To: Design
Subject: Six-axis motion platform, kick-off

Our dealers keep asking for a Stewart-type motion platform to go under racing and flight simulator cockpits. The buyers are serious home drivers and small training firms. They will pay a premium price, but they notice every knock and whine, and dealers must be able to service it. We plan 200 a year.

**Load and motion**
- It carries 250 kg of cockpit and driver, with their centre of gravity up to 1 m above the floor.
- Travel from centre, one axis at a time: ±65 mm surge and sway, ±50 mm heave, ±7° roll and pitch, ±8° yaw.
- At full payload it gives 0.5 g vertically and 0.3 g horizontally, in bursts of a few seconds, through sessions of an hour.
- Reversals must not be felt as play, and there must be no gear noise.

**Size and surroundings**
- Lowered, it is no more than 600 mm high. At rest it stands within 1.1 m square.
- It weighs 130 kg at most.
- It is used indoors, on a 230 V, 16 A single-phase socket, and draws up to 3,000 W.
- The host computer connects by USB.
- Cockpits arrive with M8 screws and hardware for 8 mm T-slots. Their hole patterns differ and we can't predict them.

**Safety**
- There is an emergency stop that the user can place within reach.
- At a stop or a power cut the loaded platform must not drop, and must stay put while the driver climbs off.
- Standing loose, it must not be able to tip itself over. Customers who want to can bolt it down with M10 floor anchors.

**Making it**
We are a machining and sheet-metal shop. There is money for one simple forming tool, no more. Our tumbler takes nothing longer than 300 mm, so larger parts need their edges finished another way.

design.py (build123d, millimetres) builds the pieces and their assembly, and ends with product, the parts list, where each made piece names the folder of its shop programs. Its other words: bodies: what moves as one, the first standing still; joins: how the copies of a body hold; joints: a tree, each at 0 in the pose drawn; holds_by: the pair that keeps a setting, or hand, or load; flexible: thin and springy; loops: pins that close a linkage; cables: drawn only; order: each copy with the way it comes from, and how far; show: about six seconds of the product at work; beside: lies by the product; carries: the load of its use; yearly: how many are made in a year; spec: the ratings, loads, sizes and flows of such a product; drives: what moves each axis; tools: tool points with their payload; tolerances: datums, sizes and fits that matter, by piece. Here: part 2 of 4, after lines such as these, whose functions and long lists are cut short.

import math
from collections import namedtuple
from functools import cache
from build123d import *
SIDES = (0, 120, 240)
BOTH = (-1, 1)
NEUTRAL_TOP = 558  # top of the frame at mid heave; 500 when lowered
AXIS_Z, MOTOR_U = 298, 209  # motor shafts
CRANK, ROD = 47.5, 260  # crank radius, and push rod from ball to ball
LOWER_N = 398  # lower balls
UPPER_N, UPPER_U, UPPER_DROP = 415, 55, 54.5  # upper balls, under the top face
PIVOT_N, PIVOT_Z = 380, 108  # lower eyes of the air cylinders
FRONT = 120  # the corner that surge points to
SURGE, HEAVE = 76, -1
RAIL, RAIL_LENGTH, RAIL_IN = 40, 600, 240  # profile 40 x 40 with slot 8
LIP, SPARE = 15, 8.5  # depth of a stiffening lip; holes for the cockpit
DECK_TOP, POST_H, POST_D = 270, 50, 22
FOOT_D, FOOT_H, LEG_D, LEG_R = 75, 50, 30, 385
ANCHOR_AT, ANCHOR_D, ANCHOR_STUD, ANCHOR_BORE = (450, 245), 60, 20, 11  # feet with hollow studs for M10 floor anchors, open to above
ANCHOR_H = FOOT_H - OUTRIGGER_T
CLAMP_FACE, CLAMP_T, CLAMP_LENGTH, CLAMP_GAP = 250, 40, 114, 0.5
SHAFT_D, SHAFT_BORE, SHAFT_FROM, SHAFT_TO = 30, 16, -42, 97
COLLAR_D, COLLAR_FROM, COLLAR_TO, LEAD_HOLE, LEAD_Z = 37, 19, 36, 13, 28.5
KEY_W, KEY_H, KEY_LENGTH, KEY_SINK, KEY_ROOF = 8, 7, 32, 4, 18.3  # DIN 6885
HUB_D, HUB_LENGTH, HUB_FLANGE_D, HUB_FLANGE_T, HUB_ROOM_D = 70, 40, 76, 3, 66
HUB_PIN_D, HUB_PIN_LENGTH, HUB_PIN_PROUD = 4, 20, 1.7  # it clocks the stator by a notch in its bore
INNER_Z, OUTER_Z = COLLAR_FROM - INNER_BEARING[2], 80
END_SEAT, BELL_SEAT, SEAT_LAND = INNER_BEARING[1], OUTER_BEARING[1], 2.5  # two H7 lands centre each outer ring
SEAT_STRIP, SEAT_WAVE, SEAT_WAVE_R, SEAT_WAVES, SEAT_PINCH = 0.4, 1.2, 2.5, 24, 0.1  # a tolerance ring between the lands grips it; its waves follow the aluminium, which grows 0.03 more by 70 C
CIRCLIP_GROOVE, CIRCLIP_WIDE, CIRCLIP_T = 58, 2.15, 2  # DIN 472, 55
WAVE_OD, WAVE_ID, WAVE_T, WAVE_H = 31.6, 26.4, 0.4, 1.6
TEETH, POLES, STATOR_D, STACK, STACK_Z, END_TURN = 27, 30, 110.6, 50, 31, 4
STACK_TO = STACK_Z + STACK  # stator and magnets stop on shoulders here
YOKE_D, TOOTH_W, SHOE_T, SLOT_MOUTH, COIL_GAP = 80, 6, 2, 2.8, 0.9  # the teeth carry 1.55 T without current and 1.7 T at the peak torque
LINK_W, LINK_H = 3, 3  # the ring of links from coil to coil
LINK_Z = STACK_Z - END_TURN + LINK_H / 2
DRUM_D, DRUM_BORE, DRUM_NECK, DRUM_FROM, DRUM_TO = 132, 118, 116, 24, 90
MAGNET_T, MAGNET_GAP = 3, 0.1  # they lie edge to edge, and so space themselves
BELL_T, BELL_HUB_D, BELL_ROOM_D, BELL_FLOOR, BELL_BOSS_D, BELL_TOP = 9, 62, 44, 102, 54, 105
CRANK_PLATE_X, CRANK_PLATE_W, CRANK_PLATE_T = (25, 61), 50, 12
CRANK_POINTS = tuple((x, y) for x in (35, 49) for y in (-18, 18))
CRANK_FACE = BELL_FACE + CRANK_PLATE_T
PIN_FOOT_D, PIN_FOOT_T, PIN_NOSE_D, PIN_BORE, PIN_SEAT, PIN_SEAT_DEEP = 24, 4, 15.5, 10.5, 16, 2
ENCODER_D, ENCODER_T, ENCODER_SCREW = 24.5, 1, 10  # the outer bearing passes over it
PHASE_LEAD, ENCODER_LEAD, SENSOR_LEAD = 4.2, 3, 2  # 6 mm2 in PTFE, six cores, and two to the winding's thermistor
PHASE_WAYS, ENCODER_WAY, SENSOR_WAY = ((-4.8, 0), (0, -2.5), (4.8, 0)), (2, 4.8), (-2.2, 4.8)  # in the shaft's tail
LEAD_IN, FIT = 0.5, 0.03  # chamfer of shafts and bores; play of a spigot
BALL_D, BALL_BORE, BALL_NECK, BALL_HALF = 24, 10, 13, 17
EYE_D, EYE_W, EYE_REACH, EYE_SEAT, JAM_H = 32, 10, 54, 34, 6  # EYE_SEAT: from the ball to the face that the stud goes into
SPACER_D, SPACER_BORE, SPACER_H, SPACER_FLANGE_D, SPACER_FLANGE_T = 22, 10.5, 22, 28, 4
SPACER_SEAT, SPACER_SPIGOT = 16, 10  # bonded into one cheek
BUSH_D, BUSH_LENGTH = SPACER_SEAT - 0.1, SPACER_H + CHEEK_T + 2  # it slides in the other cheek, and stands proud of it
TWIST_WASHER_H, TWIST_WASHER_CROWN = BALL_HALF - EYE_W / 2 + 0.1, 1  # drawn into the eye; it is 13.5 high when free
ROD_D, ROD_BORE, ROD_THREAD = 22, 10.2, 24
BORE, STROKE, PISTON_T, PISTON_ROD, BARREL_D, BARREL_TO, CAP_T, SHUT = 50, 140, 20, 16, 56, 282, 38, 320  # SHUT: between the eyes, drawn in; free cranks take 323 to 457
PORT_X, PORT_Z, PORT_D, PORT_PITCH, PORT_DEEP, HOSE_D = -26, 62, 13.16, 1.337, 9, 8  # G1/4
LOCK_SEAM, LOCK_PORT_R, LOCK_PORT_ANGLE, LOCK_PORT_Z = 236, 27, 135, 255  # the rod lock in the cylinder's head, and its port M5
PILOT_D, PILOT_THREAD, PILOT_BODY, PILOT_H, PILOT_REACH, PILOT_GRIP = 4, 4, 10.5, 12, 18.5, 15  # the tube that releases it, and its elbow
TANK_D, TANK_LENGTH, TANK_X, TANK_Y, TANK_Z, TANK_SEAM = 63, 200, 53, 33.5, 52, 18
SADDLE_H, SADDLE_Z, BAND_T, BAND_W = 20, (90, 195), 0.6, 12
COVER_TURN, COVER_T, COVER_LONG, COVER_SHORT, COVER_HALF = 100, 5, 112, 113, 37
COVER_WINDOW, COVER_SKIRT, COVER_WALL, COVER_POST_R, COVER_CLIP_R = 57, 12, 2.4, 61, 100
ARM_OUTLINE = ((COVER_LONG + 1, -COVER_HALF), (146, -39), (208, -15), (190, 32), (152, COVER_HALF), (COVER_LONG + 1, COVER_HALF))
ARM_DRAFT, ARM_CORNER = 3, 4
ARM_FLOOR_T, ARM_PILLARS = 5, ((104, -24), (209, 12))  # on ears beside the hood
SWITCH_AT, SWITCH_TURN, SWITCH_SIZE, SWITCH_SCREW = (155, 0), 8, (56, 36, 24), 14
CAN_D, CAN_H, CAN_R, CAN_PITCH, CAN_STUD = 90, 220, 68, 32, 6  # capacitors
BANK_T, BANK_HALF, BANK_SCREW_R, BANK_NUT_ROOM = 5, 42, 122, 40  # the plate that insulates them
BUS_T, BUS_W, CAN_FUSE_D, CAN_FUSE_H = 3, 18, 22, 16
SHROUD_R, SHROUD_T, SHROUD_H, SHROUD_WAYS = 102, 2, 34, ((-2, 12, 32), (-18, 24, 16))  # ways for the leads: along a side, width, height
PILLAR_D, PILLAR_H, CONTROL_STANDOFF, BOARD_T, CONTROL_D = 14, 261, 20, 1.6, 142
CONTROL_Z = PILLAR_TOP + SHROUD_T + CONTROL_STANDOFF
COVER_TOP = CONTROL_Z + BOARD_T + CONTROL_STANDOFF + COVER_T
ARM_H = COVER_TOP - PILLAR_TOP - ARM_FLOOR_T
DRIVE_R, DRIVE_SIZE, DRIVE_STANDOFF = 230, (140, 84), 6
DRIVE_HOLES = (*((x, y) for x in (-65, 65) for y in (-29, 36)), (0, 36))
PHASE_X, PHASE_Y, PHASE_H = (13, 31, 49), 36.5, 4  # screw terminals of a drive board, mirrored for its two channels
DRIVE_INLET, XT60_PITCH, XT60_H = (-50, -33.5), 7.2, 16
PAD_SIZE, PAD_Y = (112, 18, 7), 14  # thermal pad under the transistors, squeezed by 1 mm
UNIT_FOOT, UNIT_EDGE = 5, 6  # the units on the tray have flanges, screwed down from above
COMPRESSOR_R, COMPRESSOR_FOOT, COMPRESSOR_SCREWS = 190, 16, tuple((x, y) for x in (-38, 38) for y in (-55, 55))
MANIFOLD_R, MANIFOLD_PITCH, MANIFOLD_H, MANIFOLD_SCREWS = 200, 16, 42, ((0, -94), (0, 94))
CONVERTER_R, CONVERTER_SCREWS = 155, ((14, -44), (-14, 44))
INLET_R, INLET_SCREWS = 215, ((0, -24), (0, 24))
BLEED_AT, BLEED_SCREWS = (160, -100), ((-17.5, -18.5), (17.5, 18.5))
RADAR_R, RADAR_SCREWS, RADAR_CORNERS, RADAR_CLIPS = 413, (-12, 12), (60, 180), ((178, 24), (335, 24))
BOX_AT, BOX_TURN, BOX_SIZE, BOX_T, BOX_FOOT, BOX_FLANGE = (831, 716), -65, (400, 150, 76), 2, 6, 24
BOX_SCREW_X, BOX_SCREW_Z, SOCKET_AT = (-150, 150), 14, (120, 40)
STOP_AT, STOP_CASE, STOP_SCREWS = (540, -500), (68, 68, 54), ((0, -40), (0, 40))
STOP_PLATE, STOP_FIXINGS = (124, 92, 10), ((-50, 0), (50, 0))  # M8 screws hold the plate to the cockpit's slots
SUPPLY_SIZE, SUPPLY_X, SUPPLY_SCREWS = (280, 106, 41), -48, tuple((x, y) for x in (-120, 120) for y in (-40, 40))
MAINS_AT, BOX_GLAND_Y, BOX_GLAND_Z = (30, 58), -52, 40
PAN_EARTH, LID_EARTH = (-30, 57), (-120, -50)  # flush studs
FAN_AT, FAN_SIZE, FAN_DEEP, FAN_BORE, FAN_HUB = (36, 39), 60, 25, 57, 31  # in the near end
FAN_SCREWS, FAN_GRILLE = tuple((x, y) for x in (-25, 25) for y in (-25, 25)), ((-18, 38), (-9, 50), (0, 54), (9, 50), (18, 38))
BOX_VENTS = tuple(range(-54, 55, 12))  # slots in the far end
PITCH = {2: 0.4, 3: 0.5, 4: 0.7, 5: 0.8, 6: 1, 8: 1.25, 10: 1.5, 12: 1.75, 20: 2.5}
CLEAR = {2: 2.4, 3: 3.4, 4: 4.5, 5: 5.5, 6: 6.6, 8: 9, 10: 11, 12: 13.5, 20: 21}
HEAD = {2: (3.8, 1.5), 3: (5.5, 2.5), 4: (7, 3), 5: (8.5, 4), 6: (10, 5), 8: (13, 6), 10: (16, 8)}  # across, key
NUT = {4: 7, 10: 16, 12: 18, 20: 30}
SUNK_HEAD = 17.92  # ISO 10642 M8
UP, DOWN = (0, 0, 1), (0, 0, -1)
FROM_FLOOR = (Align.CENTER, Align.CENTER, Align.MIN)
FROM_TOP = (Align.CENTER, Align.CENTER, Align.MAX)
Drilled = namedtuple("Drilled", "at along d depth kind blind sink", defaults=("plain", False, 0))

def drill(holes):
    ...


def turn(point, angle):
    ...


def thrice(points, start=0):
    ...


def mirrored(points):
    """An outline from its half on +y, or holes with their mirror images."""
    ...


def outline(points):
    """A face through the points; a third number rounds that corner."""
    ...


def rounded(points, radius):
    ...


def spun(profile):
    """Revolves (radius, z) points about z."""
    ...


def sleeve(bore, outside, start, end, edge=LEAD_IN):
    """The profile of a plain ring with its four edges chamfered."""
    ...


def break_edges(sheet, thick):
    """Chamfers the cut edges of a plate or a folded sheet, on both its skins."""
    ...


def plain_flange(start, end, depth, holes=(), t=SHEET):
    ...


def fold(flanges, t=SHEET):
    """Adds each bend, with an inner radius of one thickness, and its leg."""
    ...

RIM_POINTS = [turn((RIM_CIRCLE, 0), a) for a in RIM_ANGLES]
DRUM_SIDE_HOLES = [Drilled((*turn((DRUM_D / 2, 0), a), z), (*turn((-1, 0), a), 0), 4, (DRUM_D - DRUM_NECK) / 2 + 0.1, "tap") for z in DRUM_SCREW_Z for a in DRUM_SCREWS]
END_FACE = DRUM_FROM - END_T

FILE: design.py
CRANK_PLATE_HOLES = [Drilled((CRANK, 0, CRANK_PLATE_T), DOWN, PIN_SEAT, PIN_SEAT_DEEP, sink=PIN_SEAT + 2 * LEAD_IN), Drilled((CRANK, 0, CRANK_PLATE_T), DOWN, 10, CRANK_PLATE_T, "tap"),
                     *(Drilled((*p, CRANK_PLATE_T), DOWN, CLEAR[6], CRANK_PLATE_T) for p in CRANK_POINTS)]


def crank_plate_face():
    (inner, outer), half = CRANK_PLATE_X, CRANK_PLATE_W / 2
    return outline(mirrored([(outer, half, 10), (inner, half, 5)]))


@cache
def make_crank_plate():
    """z = 0 lies on the bell. It covers only the crank's side, so that the push rod can lean over the rest."""
    with BuildPart() as plate:
        extrude(crank_plate_face(), CRANK_PLATE_T)
        Cylinder(BELL_BOSS_D / 2, CRANK_PLATE_T, align=FROM_FLOOR, mode=Mode.SUBTRACT)  # it butts on the bell's boss, which sets the crank's radius
        drill(CRANK_PLATE_HOLES)
    return plate.part


PIN_NOSE = LOWER_N - BALL_HALF - CLAMP_FACE - CRANK_FACE
PIN_SPIGOT = PIN_SEAT_DEEP - 0.3


def crank_pin_profile():
    bore, spigot, foot, c = PIN_BORE / 2, (PIN_SEAT - FIT) / 2, PIN_FOOT_D / 2, LEAD_IN
    return [(bore, -PIN_SPIGOT), (spigot - c, -PIN_SPIGOT), (spigot, c - PIN_SPIGOT), (spigot, 0), (foot - c, 0), (foot, c), (foot, PIN_FOOT_T), (PIN_NOSE_D / 2, PIN_NOSE), (bore, PIN_NOSE)]


@cache
def make_crank_pin():
    """z = 0 lies on the crank plate. The ball's screw passes through it into the plate and clamps both, so that the pin takes no torque and its foot stays shut under the rod's bending."""
    with BuildPart() as pin:
        spun(crank_pin_profile())
    return pin.part


def ball_spacer_profile():
    bore, spigot, outside, flange, under, c = SPACER_BORE / 2, SPACER_SEAT / 2 - 0.05, SPACER_D / 2, SPACER_FLANGE_D / 2, SPACER_H - SPACER_FLANGE_T, LEAD_IN
    return [(bore, -SPACER_SPIGOT), (spigot - c, -SPACER_SPIGOT), (spigot, c - SPACER_SPIGOT), (spigot, 0), (outside - c, 0), (outside, c), (outside, under),
            (flange - c, under), (flange, under + c), (flange, SPACER_H - 1), (flange - 1, SPACER_H), (bore, SPACER_H)]


@cache
def make_ball_spacer():  # z = 0 lies on the cheek that the pivot bolt clamps the ball to
    with BuildPart() as spacer:
        spun(ball_spacer_profile())
    return spacer.part


def sliding_bush_profile():
    bore, shank, flange, c = SPACER_BORE / 2, BUSH_D / 2, SPACER_FLANGE_D / 2, LEAD_IN
    return [(bore, 0), (flange - 1, 0), (flange, 1), (flange, SPACER_FLANGE_T - c), (flange - c, SPACER_FLANGE_T), (shank, SPACER_FLANGE_T), (shank, BUSH_LENGTH - c), (shank - c, BUSH_LENGTH), (bore, BUSH_LENGTH)]


@cache
def make_sliding_bush():  # z = 0 lies on the ball; it slides back 18 to let the eye in, and the bolt draws it up without bending the cheeks
    with BuildPart() as bush:
        spun(sliding_bush_profile())
    return bush.part


# ================================================================ Rods and air springs
ROD_TUBE = [(ROD_BORE / 2, EYE_SEAT), (ROD_D / 2 - 1, EYE_SEAT), (ROD_D / 2, EYE_SEAT + 1), (ROD_D / 2, ROD - EYE_SEAT - 1), (ROD_D / 2 - 1, ROD - EYE_SEAT), (ROD_BORE / 2, ROD - EYE_SEAT)]
ROD_HOLES = [Drilled((0, 0, EYE_SEAT), UP, 12, ROD_THREAD, "tap"), Drilled((0, 0, ROD - EYE_SEAT), DOWN, 12, ROD_THREAD, "tap")]


@cache
def make_push_rod():
    with BuildPart() as rod:
        spun(ROD_TUBE)
        drill(ROD_HOLES)
    return rod.part


BUNDLE = (((0, 0), BARREL_D), ((TANK_X, -TANK_Y), TANK_D), ((TANK_X, TANK_Y), TANK_D))


@cache
def make_tank_saddle():
    with BuildPart() as saddle:
        with BuildSketch():
            add(outline([centre for centre, d in BUNDLE]))
            for centre, d in BUNDLE:
                with Locations(centre):
                    Circle(d / 2 + FIT, mode=Mode.SUBTRACT)
        extrude(amount=SADDLE_H)
    return saddle.part


# ================================================================ Cover and bus bars
@cache
def make_cover():
    """z = 0 is its top. Three lobes meet the arms; the three between them lie over the capacitors."""
    notch = COVER_HALF / math.tan(math.radians(30))
    lobes = [(COVER_LONG, -COVER_HALF), (COVER_LONG, COVER_HALF), (notch, COVER_HALF, 6), (*turn((COVER_SHORT, -COVER_HALF), 60), 2), (*turn((COVER_SHORT, COVER_HALF), 60), 2), (*turn((notch, -COVER_HALF), 120), 6)]
    window = outline(rounded(thrice([(COVER_WINDOW, 0)]), 6))
    with BuildPart() as cover:
        extrude(outline([(*turn(p, a), *p[2:]) for a in SIDES for p in lobes]), -COVER_T)
        extrude(outline(rounded(thrice([(COVER_WINDOW + 2 * COVER_WALL, 0)]), 6 + COVER_WALL)), -COVER_SKIRT)
        extrude(window, -COVER_SKIRT, mode=Mode.SUBTRACT)
        with PolarLocations(COVER_POST_R, 3):
            Hole(CLEAR[4] / 2)
        with PolarLocations(COVER_CLIP_R, 3, start_angle=60):
            Hole(CLEAR[4] / 2)
    return cover.part


SWITCH_POINTS = [(SWITCH_AT[0] + x, SWITCH_AT[1] + y) for x, y in (turn((s * SWITCH_SCREW, 0), SWITCH_TURN) for s in BOTH)]
ARM_NOTCHES = (((COVER_LONG, 0), 0, (12, 2 * COVER_HALF - 12), -8), ((186, -23.5), 21, (24, 12), -15))  # ways for the leads: place, angle, size, roof


def arm_rim(inset=0):
    """The arm's outline at its open bottom."""
    return Face(outline(rounded(ARM_OUTLINE, ARM_CORNER)).outer_wire().offset_2d(ARM_H * math.tan(math.radians(ARM_DRAFT)) - inset))


def arm_block(inset):
    """The arm as a solid block, wider at the bottom; with an inset, its hollow."""
    with BuildPart() as block:
        extrude(Pos(Z=-ARM_H) * arm_rim(inset), ARM_H - inset, dir=UP, taper=ARM_DRAFT)
        fillet(block.faces().sort_by(Axis.Z)[-1].edges(), 1)
    return block.part


@cache
def make_cover_arm():
    """An open-bottomed hood over one drive's power switch; its rim stands on the arm floor."""
    boss = ARM_H - SWITCH_SIZE[2] - COVER_WALL
    with BuildPart() as arm:
        add(arm_block(0))
        add(arm_block(COVER_WALL), mode=Mode.SUBTRACT)
        for at, angle, size, roof in ARM_NOTCHES:
            with BuildSketch(Plane.XY.offset(-ARM_H)):
                with Locations(Location(at, angle)):
                    Rectangle(*size)
            extrude(amount=ARM_H + roof, taper=ARM_DRAFT, mode=Mode.SUBTRACT)
        with Locations([(*p, -COVER_WALL - boss) for p in SWITCH_POINTS]):  # bosses for the screws
            Cone(3.5, 3.75, boss, align=FROM_FLOOR)
            Cone(1.4, 1.3, boss, align=FROM_FLOOR, mode=Mode.SUBTRACT)
        fillet([edge for edge in arm.edges().filter_by(GeomType.CIRCLE) if abs(edge.radius - 3.75) < 0.01], 1)
    return arm.part


@cache
def make_arm_floor():  # carries the hood and cools the switch
    with BuildPart() as floor:
        with BuildSketch():
            add(arm_rim())
            for x, y in ARM_PILLARS:
                SlotCenterPoint((x + math.copysign(10, SWITCH_AT[0] - x), y), (x, y), PILLAR_D)
            with Locations([*ARM_PILLARS, *SWITCH_POINTS]):
                Circle(CLEAR[4] / 2, mode=Mode.SUBTRACT)
        extrude(amount=ARM_FLOOR_T)
    return floor.part


PILLAR = [(0, 0), (PILLAR_D / 2 - LEAD_IN, 0), (PILLAR_D / 2, LEAD_IN), (PILLAR_D / 2, PILLAR_H - 2), (PILLAR_D / 2 - 2, PILLAR_H), (0, PILLAR_H)]
PILLAR_HOLES = [Drilled((0, 0, 0), UP, 5, 12, "tap", True), Drilled((0, 0, PILLAR_H), DOWN, 4, 9, "tap", True)]


@cache
def make_pillar():
    with BuildPart() as pillar:
        spun(PILLAR)
        drill(PILLAR_HOLES)
    return pillar.part


PLUS_R, MINUS_R = CAN_R - CAN_PITCH / 2, CAN_R + CAN_PITCH / 2


@cache
def make_plus_bar():
    with BuildPart() as bar:
        with BuildSketch():
            add(outline(rounded(thrice([(PLUS_R + BUS_W, 0)]), BUS_W / 2)))
            add(outline(rounded(thrice([(PLUS_R - BUS_W, 0)]), 3)), mode=Mode.SUBTRACT)
            with PolarLocations(PLUS_R, 3):
                Circle(CLEAR[6] / 2, mode=Mode.SUBTRACT)
        extrude(amount=BUS_T)
    return bar.part


@cache
def make_minus_bar():
    with BuildPart() as bar:
        with BuildSketch():
            RegularPolygon(MINUS_R + BUS_W / 2 + 1, 6)
            RegularPolygon(MINUS_R - BUS_W / 2 + 1, 6, mode=Mode.SUBTRACT)
            fillet(vertices(), 5)
            with PolarLocations(MINUS_R, 3):
                Circle(CLEAR[6] / 2, mode=Mode.SUBTRACT)
        extrude(amount=BUS_T)
    return bar.part


@cache
def make_bank_plate():  # keeps the capacitors' cans off the frame, and lifts out with them
    half = [(BANK_SCREW_R + 8, 12), (CAN_R + 24, BANK_HALF)]
    lobe = [*((x, -y) for x, y in half[::-1]), *half, (BANK_HALF / math.sqrt(3), BANK_HALF)]
    with BuildPart() as plate:
        with BuildSketch():
            add(outline(rounded(thrice(lobe), 8)))
            for r, d in ((CAN_R, 12), (BANK_SCREW_R, 5)):
                with PolarLocations(r, 3):
                    Circle(CLEAR[d] / 2, mode=Mode.SUBTRACT)
        extrude(amount=BANK_T)
    return plate.part


@cache
def make_bus_shroud():  # z = 0 lies on the inner pillars; it shuts bars, lugs and fuses in
    apothem = SHROUD_R * math.cos(math.radians(30))
    with BuildPart() as shroud:
        with BuildSketch(Plane.XY.offset(SHROUD_T)):
            RegularPolygon(apothem, 6, major_radius=False)
            fillet(vertices(), 6 + SHROUD_T)
        extrude(amount=-SHROUD_T - SHROUD_H)
        with BuildSketch():
            RegularPolygon(apothem - SHROUD_T, 6, major_radius=False)
            fillet(vertices(), 6)
        extrude(amount=-SHROUD_H, mode=Mode.SUBTRACT)
        for along, wide, high in SHROUD_WAYS:
            with Locations([Rot(Z=a + 30 * s) * Pos(apothem, s * along, -SHROUD_H) for a in SIDES for s in BOTH]):
                Box(4 * SHROUD_T, wide, high, align=FROM_FLOOR, mode=Mode.SUBTRACT)
        with PolarLocations(COVER_POST_R, 3, start_angle=60):
            Hole(CLEAR[4] / 2)
    return shroud.part


# ================================================================ Boards, bare
CONTROL_HOLES = thrice([(COVER_POST_R, 0)])


@cache
def make_drive_board():
    with BuildPart() as board:
        with BuildSketch():
            Rectangle(*DRIVE_SIZE)
            with Locations([*DRIVE_HOLES, *((s * x, PHASE_Y) for s in BOTH for x in PHASE_X)]):
                Circle(1.6, mode=Mode.SUBTRACT)
            with Locations(DRIVE_INLET), GridLocations(XT60_PITCH, 0, 2, 1):
                Circle(2.25, mode=Mode.SUBTRACT)
        extrude(amount=BOARD_T)
    return board.part


@cache
def make_controller_board():
    with BuildPart() as board:
        with BuildSketch():
            Circle(CONTROL_D / 2)
            with Locations(CONTROL_HOLES):
                Circle(2.15, mode=Mode.SUBTRACT)
        extrude(amount=BOARD_T)
    return board.part


@cache
def make_encoder_board():
    with BuildPart() as board:
        with BuildSketch():
            Circle(ENCODER_D / 2)
            with Locations([(s * ENCODER_SCREW, 0) for s in BOTH]):
                Circle(1.1, mode=Mode.SUBTRACT)
        extrude(amount=ENCODER_T)
    return board.part


# ================================================================ Supply box: both halves are drawn with their flanges down
BOX_L, BOX_W, BOX_H = BOX_SIZE
BOX_BEND = 2 * BOX_T
TRAY_HALF_W = BOX_W / 2 - BOX_T - 0.2
SOCKET_CUT, SOCKET_SCREW = (19, 11), 14
MAINS_CUT, MAINS_SCREW = (32, 25), 22  # IEC 60320 C20
GLAND_D, STUD_D = 20, 4


def lid_flanges():
    x, y = BOX_L / 2, BOX_W / 2 - BOX_BEND
    screws = [(x + s, BOX_H - BOX_SCREW_Z, CLEAR[4]) for s in BOX_SCREW_X]
    along, depth = x + SOCKET_AT[0], BOX_H - SOCKET_AT[1]
    socket = [(along, depth, *SOCKET_CUT), *((along + s * SOCKET_SCREW, depth, CLEAR[3]) for s in BOTH)]
    return [plain_flange((-x, -y), (x, -y), BOX_H - 1, screws + socket, BOX_T), plain_flange((x, y), (-x, y), BOX_H - 1, screws, BOX_T)]


def lid_face():
    with BuildSketch() as top:
        Rectangle(BOX_L, BOX_W - 2 * BOX_BEND)
        with Locations(LID_EARTH):
            Circle(STUD_D / 2, mode=Mode.SUBTRACT)
    return top.face()


@cache
def make_box_lid():
    with BuildPart() as lid:
        extrude(lid_face(), -BOX_T)
        fold(lid_flanges(), BOX_T)
        break_edges(lid, BOX_T)
    return lid.part


def pan_flanges():
    x, y, high = BOX_L / 2 - BOX_BEND, TRAY_HALF_W - BOX_BEND, BOX_H - BOX_T - 0.3
    nuts = [(x - 2 + s, BOX_SCREW_Z, 5.4) for s in BOX_SCREW_X]
    gland = (y - 2 - BOX_GLAND_Y, BOX_GLAND_Z, GLAND_D + 0.2)
    vents = [(y - 2 + v, 25, 7, 30) for v in BOX_VENTS]
    along, depth = y - 2 - FAN_AT[0], FAN_AT[1]
    fan = [*((along + a, depth, 6, slot) for a, slot in FAN_GRILLE), *((along + a, depth + b, CLEAR[4]) for a, b in FAN_SCREWS)]
    mains = [(y - 2 + MAINS_AT[0], MAINS_AT[1], *MAINS_CUT), *((y - 2 + MAINS_AT[0] + s * MAINS_SCREW, MAINS_AT[1], CLEAR[3]) for s in BOTH)]
    return [plain_flange((2 - x, -y), (x - 2, -y), BOX_FLANGE, nuts, BOX_T), plain_flange((x - 2, y), (2 - x, y), BOX_FLANGE, nuts, BOX_T),
            plain_flange((x, 2 - y), (x, y - 2), high, [gland, *fan], BOX_T), plain_flange((-x, y - 2), (-x, 2 - y), high, [*vents, *mains, (y - 2 + PAN_EARTH[0], PAN_EARTH[1], STUD_D)], BOX_T)]


def pan_face():
    x, y = BOX_L / 2 - BOX_BEND, TRAY_HALF_W - BOX_BEND
    with BuildSketch() as floor:
        Rectangle(2 * x, 2 * y - 4)
        Rectangle(2 * x - 4, 2 * y)
        with Locations([(SUPPLY_X + a, b) for a, b in SUPPLY_SCREWS]):
            Circle(CLEAR[4] / 2, mode=Mode.SUBTRACT)
    return floor.face()


@cache
def make_box_pan():
    with BuildPart() as pan:
        extrude(pan_face(), -BOX_T)
        fold(pan_flanges(), BOX_T)
        break_edges(pan, BOX_T)
    return pan.part


STOP_PLATE_HOLES = [*(Drilled((*p, STOP_PLATE[2]), DOWN, 5, STOP_PLATE[2], "tap") for p in STOP_SCREWS), *(Drilled((*p, STOP_PLATE[2]), DOWN, SPARE, STOP_PLATE[2]) for p in STOP_FIXINGS)]


@cache
def make_stop_plate():  # carries the stop button on the cockpit
    with BuildPart() as plate:
        Box(*STOP_PLATE, align=FROM_FLOOR)
        fillet(plate.edges().filter_by(Axis.Z), 8)
        drill(STOP_PLATE_HOLES)
    return plate.part


# ================================================================ Bought parts
def threads(holes):
    return [{"male": False, "d": h.d, "pitch": PITCH[h.d], "from": list(h.at), "to": [a + b * h.depth for a, b in zip(h.at, h.along)]} for h in holes]


def stud(d, start, end, pitch=None, male=True):
    return {"male": male, "d": d, "pitch": pitch or PITCH[d], "from": list(start), "to": list(end)}


def hexagon(across, start, end, mode=Mode.ADD):
    extrude(Pos(Z=start) * Face(Wire.make_polygon([turn((across / math.sqrt(3), 0), 60 * k) for k in range(6)])), end - start, dir=UP, mode=mode)


@cache
def make_cap_screw(d, length):
    head, key = HEAD[d]
    with BuildPart() as screw:
        spun([(0, -length), (0.44 * d, -length), (d / 2, 0.06 * d - length), (d / 2, 0), (head / 2, 0), (head / 2, 0.9 * d), (head / 2 - 0.09 * d, d), (0, d)])
        hexagon(key, 0.45 * d, d, Mode.SUBTRACT)
    return screw.part


@cache
def make_ring_screw():
    with BuildPart() as screw:
        spun([(0, -RAIL), (3.2, -RAIL), (4, 0.8 - RAIL), (4, 4 - SUNK_HEAD / 2), (SUNK_HEAD / 2, 0), (0, 0)])
        hexagon(5, -3.5, 0, Mode.SUBTRACT)
    return screw.part


@cache
def make_tapping_screw():
    with BuildPart() as screw:
        spun([(0, -38), (0.35, -38), (1.75, -35.2), (1.75, 0), (3.3, 0), (3.3, 1.7), (2.25, 2.9), (0, 2.9)])
        with Locations((0, 0, 2.9)):
            Box(3, 0.7, 2.4, mode=Mode.SUBTRACT)
            Box(0.7, 3, 2.4, mode=Mode.SUBTRACT)
    return screw.part


@cache
def make_nut(d, height, collar=0):
    across = NUT[d]
    with BuildPart() as nut:
        hexagon(across, 0, height)
        if collar:
            with Locations((0, 0, height)):
                Cone(0.47 * across, 0.4 * across, collar, align=FROM_FLOOR)
        Cylinder(d / 2, 4 * height, mode=Mode.SUBTRACT)
    return nut.part

@cache
def make_ring(bore, outside, height):
    with BuildPart() as ring:
        Cylinder(outside / 2, height, align=FROM_FLOOR)
        Hole(bore / 2)
    return ring.part


@cache
def make_clinch_nut():
    with BuildPart() as nut:
        spun([(2, -0.9), (2.7, -0.9), (2.7, 0), (3.95, 0), (3.95, 2), (2, 2)])
    return nut.part


@cache
def make_pin(d, length, edge):
    with BuildPart() as pin:
        spun([(0, 0), (d / 2 - edge, 0), (d / 2, edge), (d / 2, length - edge), (d / 2 - edge, length), (0, length)])
    return pin.part


@cache
def make_slot_nut():
    """Its shoulders bear under the lips at z = 0; the groove runs along x."""
    with BuildPart() as nut:
        extrude(Plane.YZ.offset(-8) * outline([(y, z) for z, y in mirrored([(1.2, 3.9), (0, 3.9), (0, 6.75), (-4, 6.75), (-6.4, 4.35)])]), 22, dir=(1, 0, 0))
        Hole(4)
    return nut.part


@cache
def make_standoff(d, length, across, depth):
    with BuildPart() as standoff:
        Cylinder(0.59 * across, length, align=FROM_FLOOR)
        chamfer(standoff.edges().filter_by(GeomType.CIRCLE), 0.08 * across)
        with BuildSketch():
            RegularPolygon(across / 2, 6, major_radius=False, rotation=30)
        extrude(amount=length, mode=Mode.INTERSECT)
        with Locations((0, 0, length)):
            Cylinder(d / 2, depth, align=FROM_TOP, mode=Mode.SUBTRACT)
        Cylinder(d / 2 - 0.65 * PITCH[d], 1.5 * PITCH[d], align=FROM_TOP)  # undercut
        with Locations((0, 0, -1.5 * PITCH[d])):
            Cylinder(d / 2, 2 * d - 1.5 * PITCH[d], align=FROM_TOP)
        chamfer(standoff.edges().group_by(Axis.Z)[0], 0.6 * PITCH[d])
    return standoff.part


@cache
def make_box_foot():
    with BuildPart() as foot:
        Cone(8.4, 10, BOX_FOOT, align=FROM_TOP)
    return foot.part


@cache
def make_key():
    with BuildPart() as key:
        with BuildSketch():
            SlotOverall(KEY_LENGTH, KEY_W)
        extrude(amount=KEY_H)
    return key.part


def race(size):
    """The line along which the two rings of a sealed bearing part; the balls are drawn as a ridge."""
    bore, outside, width = size
    r = bore / 2 + 0.16 * (outside - bore)
    return [(r, 0), (r, 0.35 * width), (r + 1.5, 0.5 * width), (r, 0.65 * width), (r, width)]


@cache
def make_inner_ring(size):
    with BuildPart() as ring:
        spun([(size[0] / 2, size[2] - 1), (size[0] / 2, 1), (size[0] / 2 + 1, 0), *race(size), (size[0] / 2 + 1, size[2])])
    return ring.part


@cache
def make_outer_ring(size):
    bore, outside, width = size
    line = [(r + 0.02, min(max(z, 0.3), width - 0.3)) for r, z in race(size)]
    seal = outside / 2 - 0.16 * (outside - bore)
    with BuildPart() as ring:
        spun([*line, (seal, width - 0.3), (seal, width), (outside / 2 - 1, width), (outside / 2, width - 1), (outside / 2, 1), (outside / 2 - 1, 0), (seal, 0), (seal, 0.3)])
    return ring.part


@cache
def make_tolerance_ring(size):
    """z = 0 lies at the bearing's face. Its waves point inward, and are drawn into the outer ring that they grip."""
    bore, outside, width = size
    floor, crest = outside / 2 + SEAT_WAVE, outside / 2 - SEAT_PINCH
    with BuildSketch() as hollow:
        Circle(floor - SEAT_STRIP)
        with PolarLocations(crest + SEAT_WAVE_R, SEAT_WAVES, 180 / SEAT_WAVES):
            Circle(SEAT_WAVE_R, mode=Mode.SUBTRACT)
    with BuildPart() as ring:
        with BuildSketch(Plane.XY.offset(SEAT_LAND)):
            Circle(floor)
            with PolarLocations(crest + SEAT_WAVE_R, SEAT_WAVES, 180 / SEAT_WAVES):
                Circle(SEAT_WAVE_R - SEAT_STRIP, mode=Mode.SUBTRACT)
            add(hollow.sketch, mode=Mode.SUBTRACT)
            with Locations((floor, 0)):  # the gap that lets it spring into its groove
                Rectangle(4 * SEAT_WAVE, 1.5, mode=Mode.SUBTRACT)
        extrude(amount=width - 2 * SEAT_LAND)
    return ring.part


@cache
def make_circlip():
    with BuildPart() as clip:
        with BuildSketch():
            Circle(CIRCLIP_GROOVE / 2)
            with Locations((1, 0)):
                Circle(CIRCLIP_GROOVE / 2 - 4, mode=Mode.SUBTRACT)
            with Locations((25.2, -8), (25.2, 8)):
                Circle(3.4)
                Circle(1.25, mode=Mode.SUBTRACT)
            with Locations((CIRCLIP_GROOVE / 2, 0)):
                Rectangle(20, 10, mode=Mode.SUBTRACT)
            Circle(CIRCLIP_GROOVE / 2, mode=Mode.INTERSECT)
        extrude(amount=CIRCLIP_T)
    return clip.part


@cache
def make_wave_washer():
    rise = (WAVE_H - WAVE_T) / 2
    rims = [Edge.make_spline([(*turn((d / 2, 0), a), rise + rise * math.cos(math.radians(3 * a))) for a in range(0, 360, 10)], periodic=True) for d in (WAVE_ID, WAVE_OD)]
    with BuildPart() as washer:
        extrude(Face.make_surface_from_curves(*rims), WAVE_T, dir=UP)
    return washer.part


SHOE_R = STATOR_D / 2 - SHOE_T


@cache
def make_stator_core():
    mouth, pitch = SLOT_MOUTH / 2, 360 / TEETH
    neck = [(YOKE_D / 2, TOOTH_W / 2), (SHOE_R, TOOTH_W / 2), turn((SHOE_R, -mouth), pitch / 2), turn((STATOR_D / 2 + 1, -mouth), pitch / 2)]
    slot = outline([*neck, *(turn((x, -y), pitch) for x, y in reversed(neck))])
    with BuildPart() as core:
        with BuildSketch(Plane.XY.offset(STACK_Z)):
            Circle(STATOR_D / 2)
            Circle(HUB_D / 2, mode=Mode.SUBTRACT)
            add([Rot(Z=k * pitch) * slot for k in range(TEETH)], mode=Mode.SUBTRACT)
            with Locations((-HUB_D / 2, 0)):
                Rectangle(2 * HUB_PIN_PROUD + 0.6, HUB_PIN_D + 0.2, mode=Mode.SUBTRACT)
        extrude(amount=STACK)
        with Locations((0, 0, STACK_TO)):
            Cone(HUB_D / 2 - LEAD_IN, HUB_D / 2 + LEAD_IN, 2 * LEAD_IN, align=FROM_TOP, mode=Mode.SUBTRACT)
    return core.part


@cache
def make_stator_winding():
    """Each coil is 22 turns of 0.9 wire, and thickens with its slot; a phase is three parallel paths of three coils."""
    start, end, long = YOKE_D / 2 + 1, SHOE_R - 0.7, STACK + 2 * END_TURN
    root, tip = (x * math.tan(math.pi / TEETH) - COIL_GAP / 2 for x in (start, end))
    with BuildPart() as coil:
        extrude(Pos(Z=STACK_Z - END_TURN) * outline(mirrored([(end, tip), (start, root)])), long, dir=UP)
        chamfer([edge for edge in coil.edges().filter_by(Plane.XY) if abs(edge.center().Y) > TOOTH_W / 2], END_TURN / 2)
        with Locations((0, 0, STACK_Z)):
            Box(STATOR_D, TOOTH_W, STACK, align=FROM_FLOOR, mode=Mode.SUBTRACT)
    with BuildPart() as winding:
        with PolarLocations(0, TEETH):
            add(coil.part)
        with BuildSketch(Plane.XZ):
            with Locations((start + 1 - LINK_W / 2, LINK_Z)):
                Rectangle(LINK_W, LINK_H)
        revolve(axis=Axis.Z)
    return winding.part


@cache
def make_rotor_magnet():
    inner, outer = DRUM_BORE / 2 - MAGNET_T, DRUM_BORE / 2 - FIT
    arc = 360 / POLES - math.degrees(MAGNET_GAP / outer)
    with BuildPart() as magnet:
        revolve(Rot(Z=-arc / 2) * (Plane.XZ * outline(sleeve(2 * inner, 2 * outer, STACK_Z, STACK_TO, 0.3))), Axis.Z, arc)
    return magnet.part


@cache
def make_rod_end():
    """The ball's centre is the origin, the eye lies across x, the stud points along z."""
    with BuildPart() as end:
        Cylinder(EYE_D / 2, EYE_W, rotation=(0, 90, 0))
        chamfer(end.edges().filter_by(GeomType.CIRCLE), 1.2)
        spun([(0, 13), (EYE_W / 2 - 0.5, 13), (6.6, 18), (6, 21), (6, EYE_REACH - 1), (5, EYE_REACH), (0, EYE_REACH)])
        Sphere(BALL_D / 2 + 0.02, rotation=(0, 90, 0), mode=Mode.SUBTRACT)
    return end.part


@cache
def make_rod_end_ball():
    with BuildPart() as ball:
        Sphere(BALL_D / 2)
        Cylinder(BALL_NECK / 2, 2 * BALL_HALF)
        Hole(BALL_BORE / 2)
    return ball.part


@cache
def make_anti_twist_washer():
    """On the ball's neck. Its crowned face presses on the eye, so that the air spring can lean but not turn onto its hoses."""
    neck, outside, face, room = BALL_NECK / 2, SPACER_FLANGE_D / 2, BALL_HALF - TWIST_WASHER_H, BALL_D / 2 + 0.3
    hollow = [(math.sqrt(room**2 - face**2), face), turn((room, 0), 40), (neck, math.sqrt(room**2 - neck**2))]
    with BuildPart() as washer:
        spun([(neck, BALL_HALF), (outside, BALL_HALF), (outside, face + TWIST_WASHER_CROWN), *hollow])
    return washer.part


LOCK_PORT = Drilled((*turn((LOCK_PORT_R, 0), LOCK_PORT_ANGLE), LOCK_PORT_Z), (*turn((-1, 0), LOCK_PORT_ANGLE), 0), 5, PILOT_THREAD + 2)
LOCK_SEAT = Location(Plane(LOCK_PORT.at, x_dir=DOWN, z_dir=-Vector(LOCK_PORT.along)))
BARREL_STUD = Drilled((0, 0, EYE_SEAT), UP, 12, 22)
PISTON_STUD = Drilled((0, 0, EYE_SEAT), UP, 12, 24)
PISTON_LOW = EYE_SEAT + CAP_T


@cache
def make_cylinder_barrel():
    r, top = BARREL_D / 2, PISTON_LOW + STROKE + PISTON_T
    with BuildPart() as barrel:
        spun([(0, EYE_SEAT), (r - 8, EYE_SEAT), (r, EYE_SEAT + 8), (r, BARREL_TO - 14), (r - 3, BARREL_TO - 11), (16, BARREL_TO - 11), (16, BARREL_TO), (PISTON_ROD / 2 + 0.03, BARREL_TO), (PISTON_ROD / 2 + 0.03, top), (BORE / 2, top), (BORE / 2, PISTON_LOW), (0, PISTON_LOW)])
        with Locations((PORT_X, 0, PORT_Z)):
            Cylinder(10, 5, rotation=(0, -90, 0), align=FROM_FLOOR, mode=Mode.SUBTRACT)
        with Locations((0, 0, LOCK_SEAM)):
            Torus(r + 0.3, 0.8, mode=Mode.SUBTRACT)
        with Locations(LOCK_SEAT):
            Cylinder(5.5, 5, align=FROM_FLOOR, mode=Mode.SUBTRACT)
        drill([BARREL_STUD, LOCK_PORT, Drilled((PORT_X, 0, PORT_Z), (1, 0, 0), PORT_D, PORT_DEEP), Drilled((PORT_X, 0, PORT_Z), (1, 0, 0), HOSE_D, 17), Drilled((-13, 0, PORT_Z), UP, HOSE_D, 15),
               Drilled((-r, 0, top - 3), (1, 0, 0), 6, 5)])  # ports, and the vent of the rod's side
    return barrel.part


@cache
def make_cylinder_rod():
    """From the upper ball's centre downward."""
    low = SHUT - PISTON_LOW
    with BuildPart() as rod:
        spun([(0, EYE_SEAT), (PISTON_ROD / 2, EYE_SEAT), (PISTON_ROD / 2, low - PISTON_T), (BORE / 2 - 0.03, low - PISTON_T), (BORE / 2 - 0.03, low), (0, low)])
        drill([PISTON_STUD])
    return rod.part


@cache
def make_air_tank():
    r = TANK_D / 2
    with BuildPart() as tank:
        spun([(PORT_D / 2, 0), (r, 0, 14), (r, TANK_LENGTH, 14), (0, TANK_LENGTH), (0, TANK_LENGTH - 3), (r - 1.5, TANK_LENGTH - 3, 12), (r - 1.5, 3, 12), (11, 3), (11, PORT_DEEP), (PORT_D / 2, PORT_DEEP)])
        with Locations((0, 0, TANK_SEAM), (0, 0, TANK_LENGTH - TANK_SEAM)):  # seams of the end caps
            Torus(r + 0.3, 0.8, mode=Mode.SUBTRACT)
    return tank.part


@cache
def make_band_clamp():
    with BuildPart() as band:
        corners = [Vector(centre) for centre, d in BUNDLE]
        lean = math.degrees(math.atan2(TANK_Y, TANK_X) + math.asin((TANK_D - BARREL_D) / 2 / math.hypot(TANK_X, TANK_Y)))
        for grow, mode in ((BAND_T, Mode.ADD), (0, Mode.SUBTRACT)):
            touch = lambda k, angle: corners[k] + Vector(turn((BUNDLE[k][1] / 2 + grow, 0), angle))
            arcs = [(touch(0, 90 + lean), touch(0, 180), touch(0, 270 - lean)), (touch(1, 270 - lean), touch(1, 300), touch(1, 0)), (touch(2, 0), touch(2, 60), touch(2, 90 + lean))]
            rim = [edge for arc, after in zip(arcs, arcs[1:] + arcs[:1]) for edge in (Edge.make_three_point_arc(*arc), Edge.make_line(arc[2], after[0]))]
            extrude(Face(Wire(rim)), BAND_W, dir=UP, mode=mode)
        with Locations((TANK_X + TANK_D / 2 + 0.2, 0, 0)):  # the worm's housing
            Box(8, 22, BAND_W, align=(Align.MIN, Align.CENTER, Align.MIN))
    return band.part


FITTING_D, FITTING_HEX, FITTING_THREAD, FITTING_GRIP, FITTING_BORE = 15, 16, 7, 18.5, 6
STRAIGHT_H, TEE_H, TEE_REACH, BRANCH_H, BRANCH_Y, BRANCH_REACH = 21, 39, 23.5, 15.5, 7.6, 28  # BRANCH_H: height of a side outlet's axis


def fitting_stem(height):
    hexagon(FITTING_HEX, 0, 5.5)
    spun([(0, -FITTING_THREAD), (PORT_D / 2, -FITTING_THREAD), (PORT_D / 2, 1), (FITTING_D / 2, 1), (FITTING_D / 2, height), (0, height)])


@cache
def make_straight_fitting():
    with BuildPart() as fitting:
        fitting_stem(STRAIGHT_H)
        Hole(FITTING_BORE / 2)
        drill([Drilled((0, 0, STRAIGHT_H), DOWN, HOSE_D, FITTING_GRIP)])
    return fitting.part


@cache
def make_tee_fitting():
    with BuildPart() as fitting:
        fitting_stem(TEE_H)
        with Locations((0, 0, BRANCH_H)):
            Cylinder(FITTING_D / 2 - 0.5, TEE_REACH, rotation=(0, 90, 0), align=FROM_FLOOR)
        Hole(FITTING_BORE / 2)
        side = (TEE_REACH, 0, BRANCH_H)
        drill([Drilled((0, 0, TEE_H), DOWN, HOSE_D, FITTING_GRIP), Drilled(side, (-1, 0, 0), HOSE_D, FITTING_GRIP), Drilled(side, (-1, 0, 0), FITTING_BORE - 0.4, TEE_REACH)])
    return fitting.part


@cache
def make_branch_elbow():
    with BuildPart() as fitting:
        fitting_stem(BRANCH_H)
        with BuildSketch(Plane.YZ.offset(-FITTING_D / 2 - 0.5)):
            with Locations((0, BRANCH_H)):
                SlotCenterToCenter(2 * BRANCH_Y, FITTING_D)
        extrude(amount=BRANCH_REACH + FITTING_D / 2 + 0.5)
        with Locations((3, 0, BRANCH_H)):
            Box(15, 2 * BRANCH_Y + 7, 7, mode=Mode.SUBTRACT)
        drill([Drilled((0, 0, -FITTING_THREAD), UP, HOSE_D, FITTING_THREAD + BRANCH_H), *(Drilled((BRANCH_REACH, s * BRANCH_Y, BRANCH_H), (-1, 0, 0), HOSE_D, FITTING_GRIP) for s in BOTH)])
    return fitting.part


@cache
def make_pilot_elbow():
    mouth = (PILOT_REACH, 0, PILOT_H)
    with BuildPart() as elbow:
        hexagon(8, 0, 4)
        spun([(0, -PILOT_THREAD), (2.5, -PILOT_THREAD), (2.5, 1), (3.5, 1), (3.5, 4), (PILOT_BODY / 2, 5), (PILOT_BODY / 2, PILOT_H + PILOT_BODY / 2), (0, PILOT_H + PILOT_BODY / 2)])
        with Locations((0, 0, PILOT_H)):
            Cylinder(PILOT_BODY / 2 - 0.5, PILOT_REACH, rotation=(0, 90, 0), align=FROM_FLOOR)
        drill([Drilled((0, 0, -PILOT_THREAD), UP, 2.5, PILOT_THREAD + PILOT_H + 2), Drilled(mouth, (-1, 0, 0), PILOT_D, PILOT_GRIP), Drilled(mouth, (-1, 0, 0), 2, PILOT_REACH)])
    return elbow.part


@cache
def make_rubber_foot():
    with BuildPart() as foot:
        spun([(0, 0), (FOOT_D / 2 - 4, 0, 4), (FOOT_D / 2, FOOT_H, 3), (5, FOOT_H), (5, FOOT_H + 19), (4, FOOT_H + 20), (0, FOOT_H + 20)])
    return foot.part


@cache
def make_anchor_foot():
    r, bore, top = ANCHOR_STUD / 2, ANCHOR_BORE / 2, FOOT_H + 12
    with BuildPart() as foot:
        spun([(bore, 0), (ANCHOR_D / 2 - 3, 0, 3), (ANCHOR_D / 2, ANCHOR_H, 3), (r, ANCHOR_H), (r, top - 1), (r - 1, top), (bore, top)])
    return foot.part


CAN_HOLES = [Drilled((s * CAN_PITCH / 2, 0, CAN_H + CAN_STUD), DOWN, 6, 11) for s in BOTH]


@cache
def make_capacitor():
    with BuildPart() as can:
        spun([(0, -22), (6, -22), (6, 0), (CAN_D / 2, 0, 2), (CAN_D / 2, CAN_H, 3), (0, CAN_H)])
        with Locations([hole.at for hole in CAN_HOLES]):
            Cylinder(8.5, CAN_STUD, align=FROM_TOP)
        drill(CAN_HOLES)
    return can.part


CAN_FUSE_HOLE, CAN_FUSE_STUD = Drilled((0, 0, CAN_FUSE_H), DOWN, 6, 9), 9


@cache
def make_terminal_fuse():
    with BuildPart() as fuse:
        hexagon(CAN_FUSE_D, 0, CAN_FUSE_H)
        Cylinder(3, CAN_FUSE_STUD, align=FROM_TOP)
        drill([CAN_FUSE_HOLE])
    return fuse.part


def underneath(points, d, depth):
    return [Drilled((*p, 0), UP, d, depth) for p in points]


def unit_flange(width, screws, thick=UNIT_FOOT):
    Box(width, 2 * (max(y for x, y in screws) + UNIT_EDGE), thick, align=FROM_FLOOR)
    drill(underneath(screws, CLEAR[5], thick))


COMPRESSOR_PORT = (0, -48, 112)


@cache
def make_compressor():
    with BuildPart() as pump:
        with Locations([(*p, 0) for p in COMPRESSOR_SCREWS]):  # its rubber mounts, on steel sleeves
            Cylinder(8, COMPRESSOR_FOOT - 4, align=FROM_FLOOR)
        with Locations((0, 0, COMPRESSOR_FOOT)):
            Box(92, 130, 4, align=FROM_TOP)
        with Locations((0, 25, 43)):
            Cylinder(28, 100, rotation=(90, 0, 0))
        with Locations((0, COMPRESSOR_PORT[1], COMPRESSOR_FOOT)):
            Box(54, 48, 56, align=FROM_FLOOR)
            Cylinder(20, 84, align=FROM_FLOOR)
            Cylinder(6, COMPRESSOR_PORT[2] - COMPRESSOR_FOOT, align=FROM_FLOOR)
        drill(underneath(COMPRESSOR_SCREWS, CLEAR[5], COMPRESSOR_FOOT))
    return pump.part


STATIONS = [(k - 4.5) * MANIFOLD_PITCH for k in range(10)]
MANIFOLD_PORTS = [(-16, STATIONS[k]) for k in (8, 5, 2, 0)]  # three air springs, and the compressor
PILOT_PORTS = [(-16, STATIONS[k]) for k in (9, 6, 3)]  # the rod locks, which their valves vent without power


@cache
def make_valve_manifold():
    with BuildPart() as manifold:
        unit_flange(50, MANIFOLD_SCREWS)
        Box(50, 176, MANIFOLD_H - 12, align=FROM_FLOOR)
        with Locations(MANIFOLD_PORTS):
            Cylinder(FITTING_D / 2, MANIFOLD_H, align=FROM_FLOOR)
        with Locations(PILOT_PORTS):
            Cylinder(PILOT_BODY / 2, MANIFOLD_H, align=FROM_FLOOR)
        with Locations([(8, y) for y in STATIONS]):
            Box(30, MANIFOLD_PITCH - 1, 66, align=FROM_FLOOR)
    return manifold.part


@cache
def make_converter():
    with BuildPart() as converter:
        unit_flange(46, CONVERTER_SCREWS)
        Box(46, 76, 30, align=FROM_FLOOR)
        with Locations((0, 0, 30)), GridLocations(8, 0, 5, 1):
            Box(4, 76, 10, mode=Mode.SUBTRACT)
    return converter.part


@cache
def make_base_connector():
    with BuildPart() as connector:
        unit_flange(30, INLET_SCREWS)
        Box(30, 36, 30, align=FROM_FLOOR)
    return connector.part


@cache
def make_flanged_unit(size, screws):
    """The fuse holder, the relays and the compressor's starter."""
    with BuildPart() as unit:
        Box(*size, align=FROM_FLOOR)
        fillet(unit.edges().group_by(Axis.Z)[-1], 2)
        unit_flange(size[0], screws)
    return unit.part


BLEED_REACH, BLEED_AXIS = 44, 13


@cache
def make_bleed_resistor():
    with BuildPart() as resistor:
        unit_flange(65, BLEED_SCREWS)
        Box(65, 26, 26, align=FROM_FLOOR)
        with Locations((0, 0, BLEED_AXIS)):
            Cylinder(2, 2 * BLEED_REACH, rotation=(0, 90, 0))
    return resistor.part


# Ring lugs: hole, ring, thickness, barrel, and reach from the stud to the barrel's mouth.
Lug = namedtuple("Lug", "hole ring thick barrel reach")
EARTH_LUG, BANK_LUG = Lug(4.3, 8, 0.8, 4, 12), Lug(6.5, 11, 1.1, 6.7, 17)  # DIN 46234
TERMINAL_SCREW, SPRING_WASHER_T = 14, 1.6


@cache
def make_terminal_screw():
    """It bears on its captive spring washer."""
    with BuildPart() as screw:
        with Locations((0, 0, SPRING_WASHER_T)):
            add(make_cap_screw(6, TERMINAL_SCREW))
        Cylinder(5.9, SPRING_WASHER_T, align=FROM_FLOOR)
    return screw.part


@cache
def make_lug(size):
    start = size.reach - size.barrel - 0.8
    with BuildPart() as lug:
        Cylinder(size.ring / 2, size.thick, align=FROM_FLOOR)
        Box(start + 1, 0.85 * size.barrel, size.thick, align=(Align.MIN, Align.CENTER, Align.MIN))
        with BuildSketch(Plane.YZ.offset(start)):
            with Locations((0, size.barrel / 2 + 0.1)):
                Circle(size.barrel / 2)
                Circle(size.barrel / 2 - size.thick, mode=Mode.SUBTRACT)
        extrude(amount=size.reach - start)
        Hole(size.hole / 2)
    return lug.part


@cache
def make_lead_insert():
    with BuildPart() as insert:
        Cylinder(SHAFT_BORE / 2 + 0.25, 10, align=FROM_FLOOR)
        for ways, d in ((PHASE_WAYS, PHASE_LEAD), ([ENCODER_WAY], ENCODER_LEAD), ([SENSOR_WAY], SENSOR_LEAD)):
            with Locations(*ways):
                Hole(d / 2)
    return insert.part


RADAR_HOLES = [Drilled((0, y, 0), DOWN, 4, 9) for y in RADAR_SCREWS]


@cache
def make_radar():
    with BuildPart() as radar:
        Box(18, 40, 34, align=FROM_TOP)
        fillet(radar.edges().filter_by(Axis.Z), 3)
        drill(RADAR_HOLES)
    return radar.part


@cache
def make_drive_switch():
    with BuildPart() as switch:
        Box(*SWITCH_SIZE, align=FROM_FLOOR)
        with Locations([(s * SWITCH_SCREW, 0) for s in BOTH]):
            Hole(CLEAR[4] / 2)
    return switch.part


CLIP_HOLE = Drilled((0, 0, 0), DOWN, 4, 8)


@cache
def make_cable_clip():
    with BuildPart() as clip:
        Box(14, 16, 22, align=FROM_TOP)
        with Locations((0, 0, -15)):
            Cylinder(5.5, 14, rotation=(0, 90, 0), mode=Mode.SUBTRACT)
        drill([CLIP_HOLE])
    return clip.part


@cache
def make_thermal_pad():
    with BuildPart() as pad:
        Box(*PAD_SIZE, align=FROM_FLOOR)
    return pad.part


@cache
def make_power_supply():
    with BuildPart() as supply:
        Box(*SUPPLY_SIZE, align=FROM_FLOOR)
        with Locations((-SUPPLY_SIZE[0] / 2, 0, SUPPLY_SIZE[2] / 2)):  # its fan
            Cylinder(18, 4, rotation=(0, 90, 0), mode=Mode.SUBTRACT)
        drill(underneath(SUPPLY_SCREWS, 4, 8))
    return supply.part


@cache
def make_fan_frame():
    with BuildPart() as frame:
        with BuildSketch():
            RectangleRounded(FAN_SIZE, FAN_SIZE, 4)
            Circle(FAN_BORE / 2, mode=Mode.SUBTRACT)
        extrude(amount=FAN_DEEP)
        with BuildSketch():
            Circle(FAN_HUB / 2)
            with PolarLocations(FAN_BORE / 4 + 1, 3):
                Rectangle(FAN_BORE / 2, 3.8)
        extrude(amount=3)
        drill(underneath(FAN_SCREWS, 4, 8))
    return frame.part


@cache
def make_fan_rotor():
    middle, tall = FAN_DEEP / 2 + 1.5, FAN_DEEP - 3
    with BuildPart() as rotor:
        with Locations((0, 0, middle)):
            Cylinder(FAN_HUB / 2, tall)
            with PolarLocations(FAN_HUB / 2 + 4, 7):
                Box(14, 18, 1, rotation=(50, 0, 0))
    return rotor.part


def ears(reach):
    return [Drilled((s * reach, 0, 0), DOWN, 3, 6) for s in BOTH]


@cache
def make_panel_socket(cut, reach, proud):
    """Its flange lies behind the panel, at z = 0."""
    with BuildPart() as socket:
        Box(2 * reach + 8, cut[1] + 4, 6, align=FROM_TOP)
        with BuildSketch(Plane.XY.offset(-18)):
            RectangleRounded(cut[0] - 0.5, cut[1] - 0.5, 1.5)
        extrude(amount=18 + proud)
        with Locations((0, 0, proud)):
            Box(cut[0] - 4, cut[1] - 4, 12, align=FROM_TOP, mode=Mode.SUBTRACT)
        drill(ears(reach))
    return socket.part


STOP_D, STOP_COLLAR, STOP_COLLAR_H = 22, 29.5, 11  # IEC 60947-5-1
STOP_HEAD, STOP_HEAD_H, STOP_RISE, STOP_TRAVEL = 40, 19, 39, 5


@cache
def make_stop_case():
    """Case, contacts and collar; z = 0 lies on the stop plate."""
    with BuildPart() as case:
        Box(*STOP_CASE, align=FROM_FLOOR)
        fillet(case.edges().group_by(Axis.Z)[-1], 2)
        unit_flange(STOP_CASE[0], STOP_SCREWS)
        with Locations((0, 0, STOP_CASE[2])):
            Cylinder(STOP_COLLAR / 2, STOP_COLLAR_H, align=FROM_FLOOR)
        fillet(case.edges().group_by(Axis.Z)[-1], 1.2)
        with Locations((0, 0, STOP_CASE[2] + STOP_COLLAR_H)):
            Cylinder(0.41 * STOP_D + 0.15, 2 * STOP_TRAVEL + 2, mode=Mode.SUBTRACT)  # the head's stem slides here
    return case.part


@cache
def make_stop_head():
    with BuildPart() as head:
        with Locations((0, 0, STOP_RISE)):
            Cylinder(STOP_HEAD / 2, STOP_HEAD_H, align=FROM_TOP)
        fillet(head.edges().group_by(Axis.Z)[-1], STOP_HEAD_H / 2)
        fillet(head.edges().group_by(Axis.Z)[0], 1.5)
        with Locations((0, 0, STOP_COLLAR_H - 0.8)):
            Cylinder(0.41 * STOP_D, STOP_RISE - STOP_COLLAR_H - 2, align=FROM_FLOOR)
        with BuildSketch(Plane.XY.offset(STOP_RISE)):  # arrows that show the way to turn
            for a in SIDES:
                SlotArc(CenterArc((0, 0), 0.19 * STOP_HEAD, a, 60), 0.035 * STOP_HEAD)
                with Locations(Location(turn((0.19 * STOP_HEAD, 0), a), a + 30)):
                    RegularPolygon(0.07 * STOP_HEAD, 3)
        extrude(amount=-0.7, mode=Mode.SUBTRACT)
    return head.part


@cache
def make_gland():
    r = GLAND_D / 2
    with BuildPart() as gland:
        hexagon(25, 0, 6.5)
        hexagon(25, 7.5, 17)
        spun([(0, -9), (r, -9), (r, 8), (12, 8), (12, 19), (7.7, 27), (0, 27)])
        Hole(6.5)
    return gland.part


@cache
def make_gland_nut():
    with BuildPart() as nut:
        hexagon(26, 0, 6)
        Hole(GLAND_D / 2)
    return nut.part


# ================================================================ Kinematics
def turned(angle):
    return Location((0, 0, 0), (0, 0, angle))


def spot(frame, *point):
    return (frame * Location(point)).position


def way(frame, *direction):
    return spot(frame, *direction) - frame.position


def plain(vector):
    return [round(v, 4) for v in vector]


def facing(frame, point, z, x=None):
    return frame * Location(Plane(point, x_dir=x, z_dir=z))


def pose(surge=0, sway=0, heave=0, roll=0, pitch=0, yaw=0):
    """The top frame, moved about the middle of its balls."""
    return turned(FRONT) * Location((surge, sway, NEUTRAL_TOP - UPPER_DROP + heave), (roll, pitch, yaw)) * Pos(Z=UPPER_DROP) * turned(-FRONT)


def crank_angle(top, angle, side):
    """From level and pointing away from the middle of the side, upward."""
    ball = spot(turned(-angle) * top * turned(angle), UPPER_N, side * UPPER_U, -UPPER_DROP)
    u, z = side * ball.Y - MOTOR_U, ball.Z - AXIS_Z
    reach, rod = math.hypot(u, z), math.sqrt(ROD**2 - (ball.X - LOWER_N) ** 2)
    return math.degrees(math.atan2(z, u) - math.acos((reach**2 + CRANK**2 - rod**2) / (2 * reach * CRANK)))


def between(start, end, across):
    along = (end - start).normalized()
    return Location(Plane(start, x_dir=across - along * across.dot(along), z_dir=along))


TOP = pose(surge=SURGE, heave=HEAVE)
LEGS = [(angle, side) for angle in SIDES for side in BOTH]
CRANKS = [crank_angle(TOP, *leg) for leg in LEGS]
NEUTRAL_CRANK = crank_angle(pose(), 0, 1)
OUTWARD = [way(turned(angle), 1, 0, 0) for angle, side in LEGS]
STATORS = [facing(turned(angle), (CLAMP_FACE, side * MOTOR_U, AXIS_Z), (1, 0, 0), DOWN) for angle, side in LEGS]
ROTORS = [stator * turned(side * (90 + crank)) for stator, (angle, side), crank in zip(STATORS, LEGS, CRANKS)]
LOWER_BALLS = [rotor * Pos(CRANK, 0, LOWER_N - CLAMP_FACE) for rotor in ROTORS]
UPPER_BALLS = [facing(TOP * turned(angle), (UPPER_N, side * UPPER_U, -UPPER_DROP), (-1, 0, 0)) for angle, side in LEGS]
PIVOT_BALLS = [facing(turned(angle), (PIVOT_N, 0, PIVOT_Z), (0, 1, 0)) for angle in SIDES]
HEAD_BALLS = [facing(TOP * turned(angle), (UPPER_N, 0, -UPPER_DROP), (-1, 0, 0)) for angle in SIDES]
BARRELS = [between(low.position, high.position, out) for low, high, out in zip(PIVOT_BALLS, HEAD_BALLS, OUTWARD[::2])]
DECKS = [turned(angle + 60) for angle in SIDES]
DRIVES = [deck * Location((DRIVE_R, 0, DECK_TOP + DRIVE_STANDOFF), (0, 0, -90)) for deck in DECKS]
COVER = Pos(Z=COVER_TOP) * turned(COVER_TURN)
CONTROLLER = Pos(Z=CONTROL_Z) * turned(COVER_TURN)
BOX = Location((*BOX_AT, BOX_FOOT), (0, 0, BOX_TURN))
FLIP = Rot(X=180)

# ================================================================ Places and order of assembly
PLACES, BODIES, JOINS = {}, {"base": []}, []


def place(piece, body, *where):
    PLACES.setdefault(piece, []).extend(where)
    names = [f"{piece}-{len(PLACES[piece]) - len(where) + k + 1}" for k in range(len(where))]
    BODIES.setdefault(body, []).extend(names)
    return names


def put(steps, names, source=UP, travel=100):
    steps.append({"put": names, "from": plain(source), "travel": travel} if steps else {"put": names})
    return names


def fit(steps, piece, body, where, source=None, travel=100):
    """Places copies and puts them in as one step; unless told, they come along their own z."""
    where = where if isinstance(where, list) else [where]
    return put(steps, place(piece, body, *where), source or way(where[0], *UP), travel)


def screw(steps, d, length, body, where, piece=None, lock=False):
    return fit(steps, (piece or f"Cap screw M{d}x{length}") + (", thread lock" if lock else ""), body, where, travel=length + 2)


def group(steps, name, inner, source=UP, travel=100):
    steps.append({"group": name, "steps": inner})
    put(steps, ["@" + name], source, travel)


def join(kind, one, others):
    JOINS.extend([one[0], other, kind] for other in others)


def spots(frame, points, z, flip=False):
    return [frame * Pos(x, y, z) * (FLIP if flip else Location()) for x, y in points]


def rotor_can(turning, rotor, fixed):
    """Drum, magnets and end plate. Its bearing meets the shaft's tail before the stator reaches the magnets, and centres it between them."""
    steps, end, inward = [], [], way(turning, *DOWN)
    drum = fit(steps, "Rotor drum", rotor, turning)
    for first, piece in enumerate(("Rotor magnet", "Rotor magnet, south in")):
        join("glue", drum, fit(steps, piece, rotor, [turning * turned(360 * p / POLES) for p in range(first, POLES, 2)], inward, 60))
    for hole in DRUM_SIDE_HOLES:
        screw(steps, 4, 6, rotor, facing(turning, hole.at, -Vector(hole.along)), lock=True)
    plate = fit(end, "End plate", rotor, turning)
    at = fixed * Pos(Z=INNER_Z)
    grip = fit(end, "Tolerance ring 55", rotor, turning * Pos(Z=INNER_Z), travel=20)
    inner, outer = put(end, place("Bearing 6006 inner ring", "base", at) + place("Bearing 6006 outer ring", rotor, at), -inward, 25)
    join("snap", plate, grip)
    join("press", grip, [outer])
    join("snap", plate, fit(end, "Circlip", rotor, turning * Pos(Z=COLLAR_FROM), travel=10))
    group(steps, f"end plate of {rotor}", end, inward, 10)
    screw(steps, 4, 14, rotor, spots(turning, RIM_POINTS, END_FACE, True), "Rim screw", lock=True)
    return steps, inner
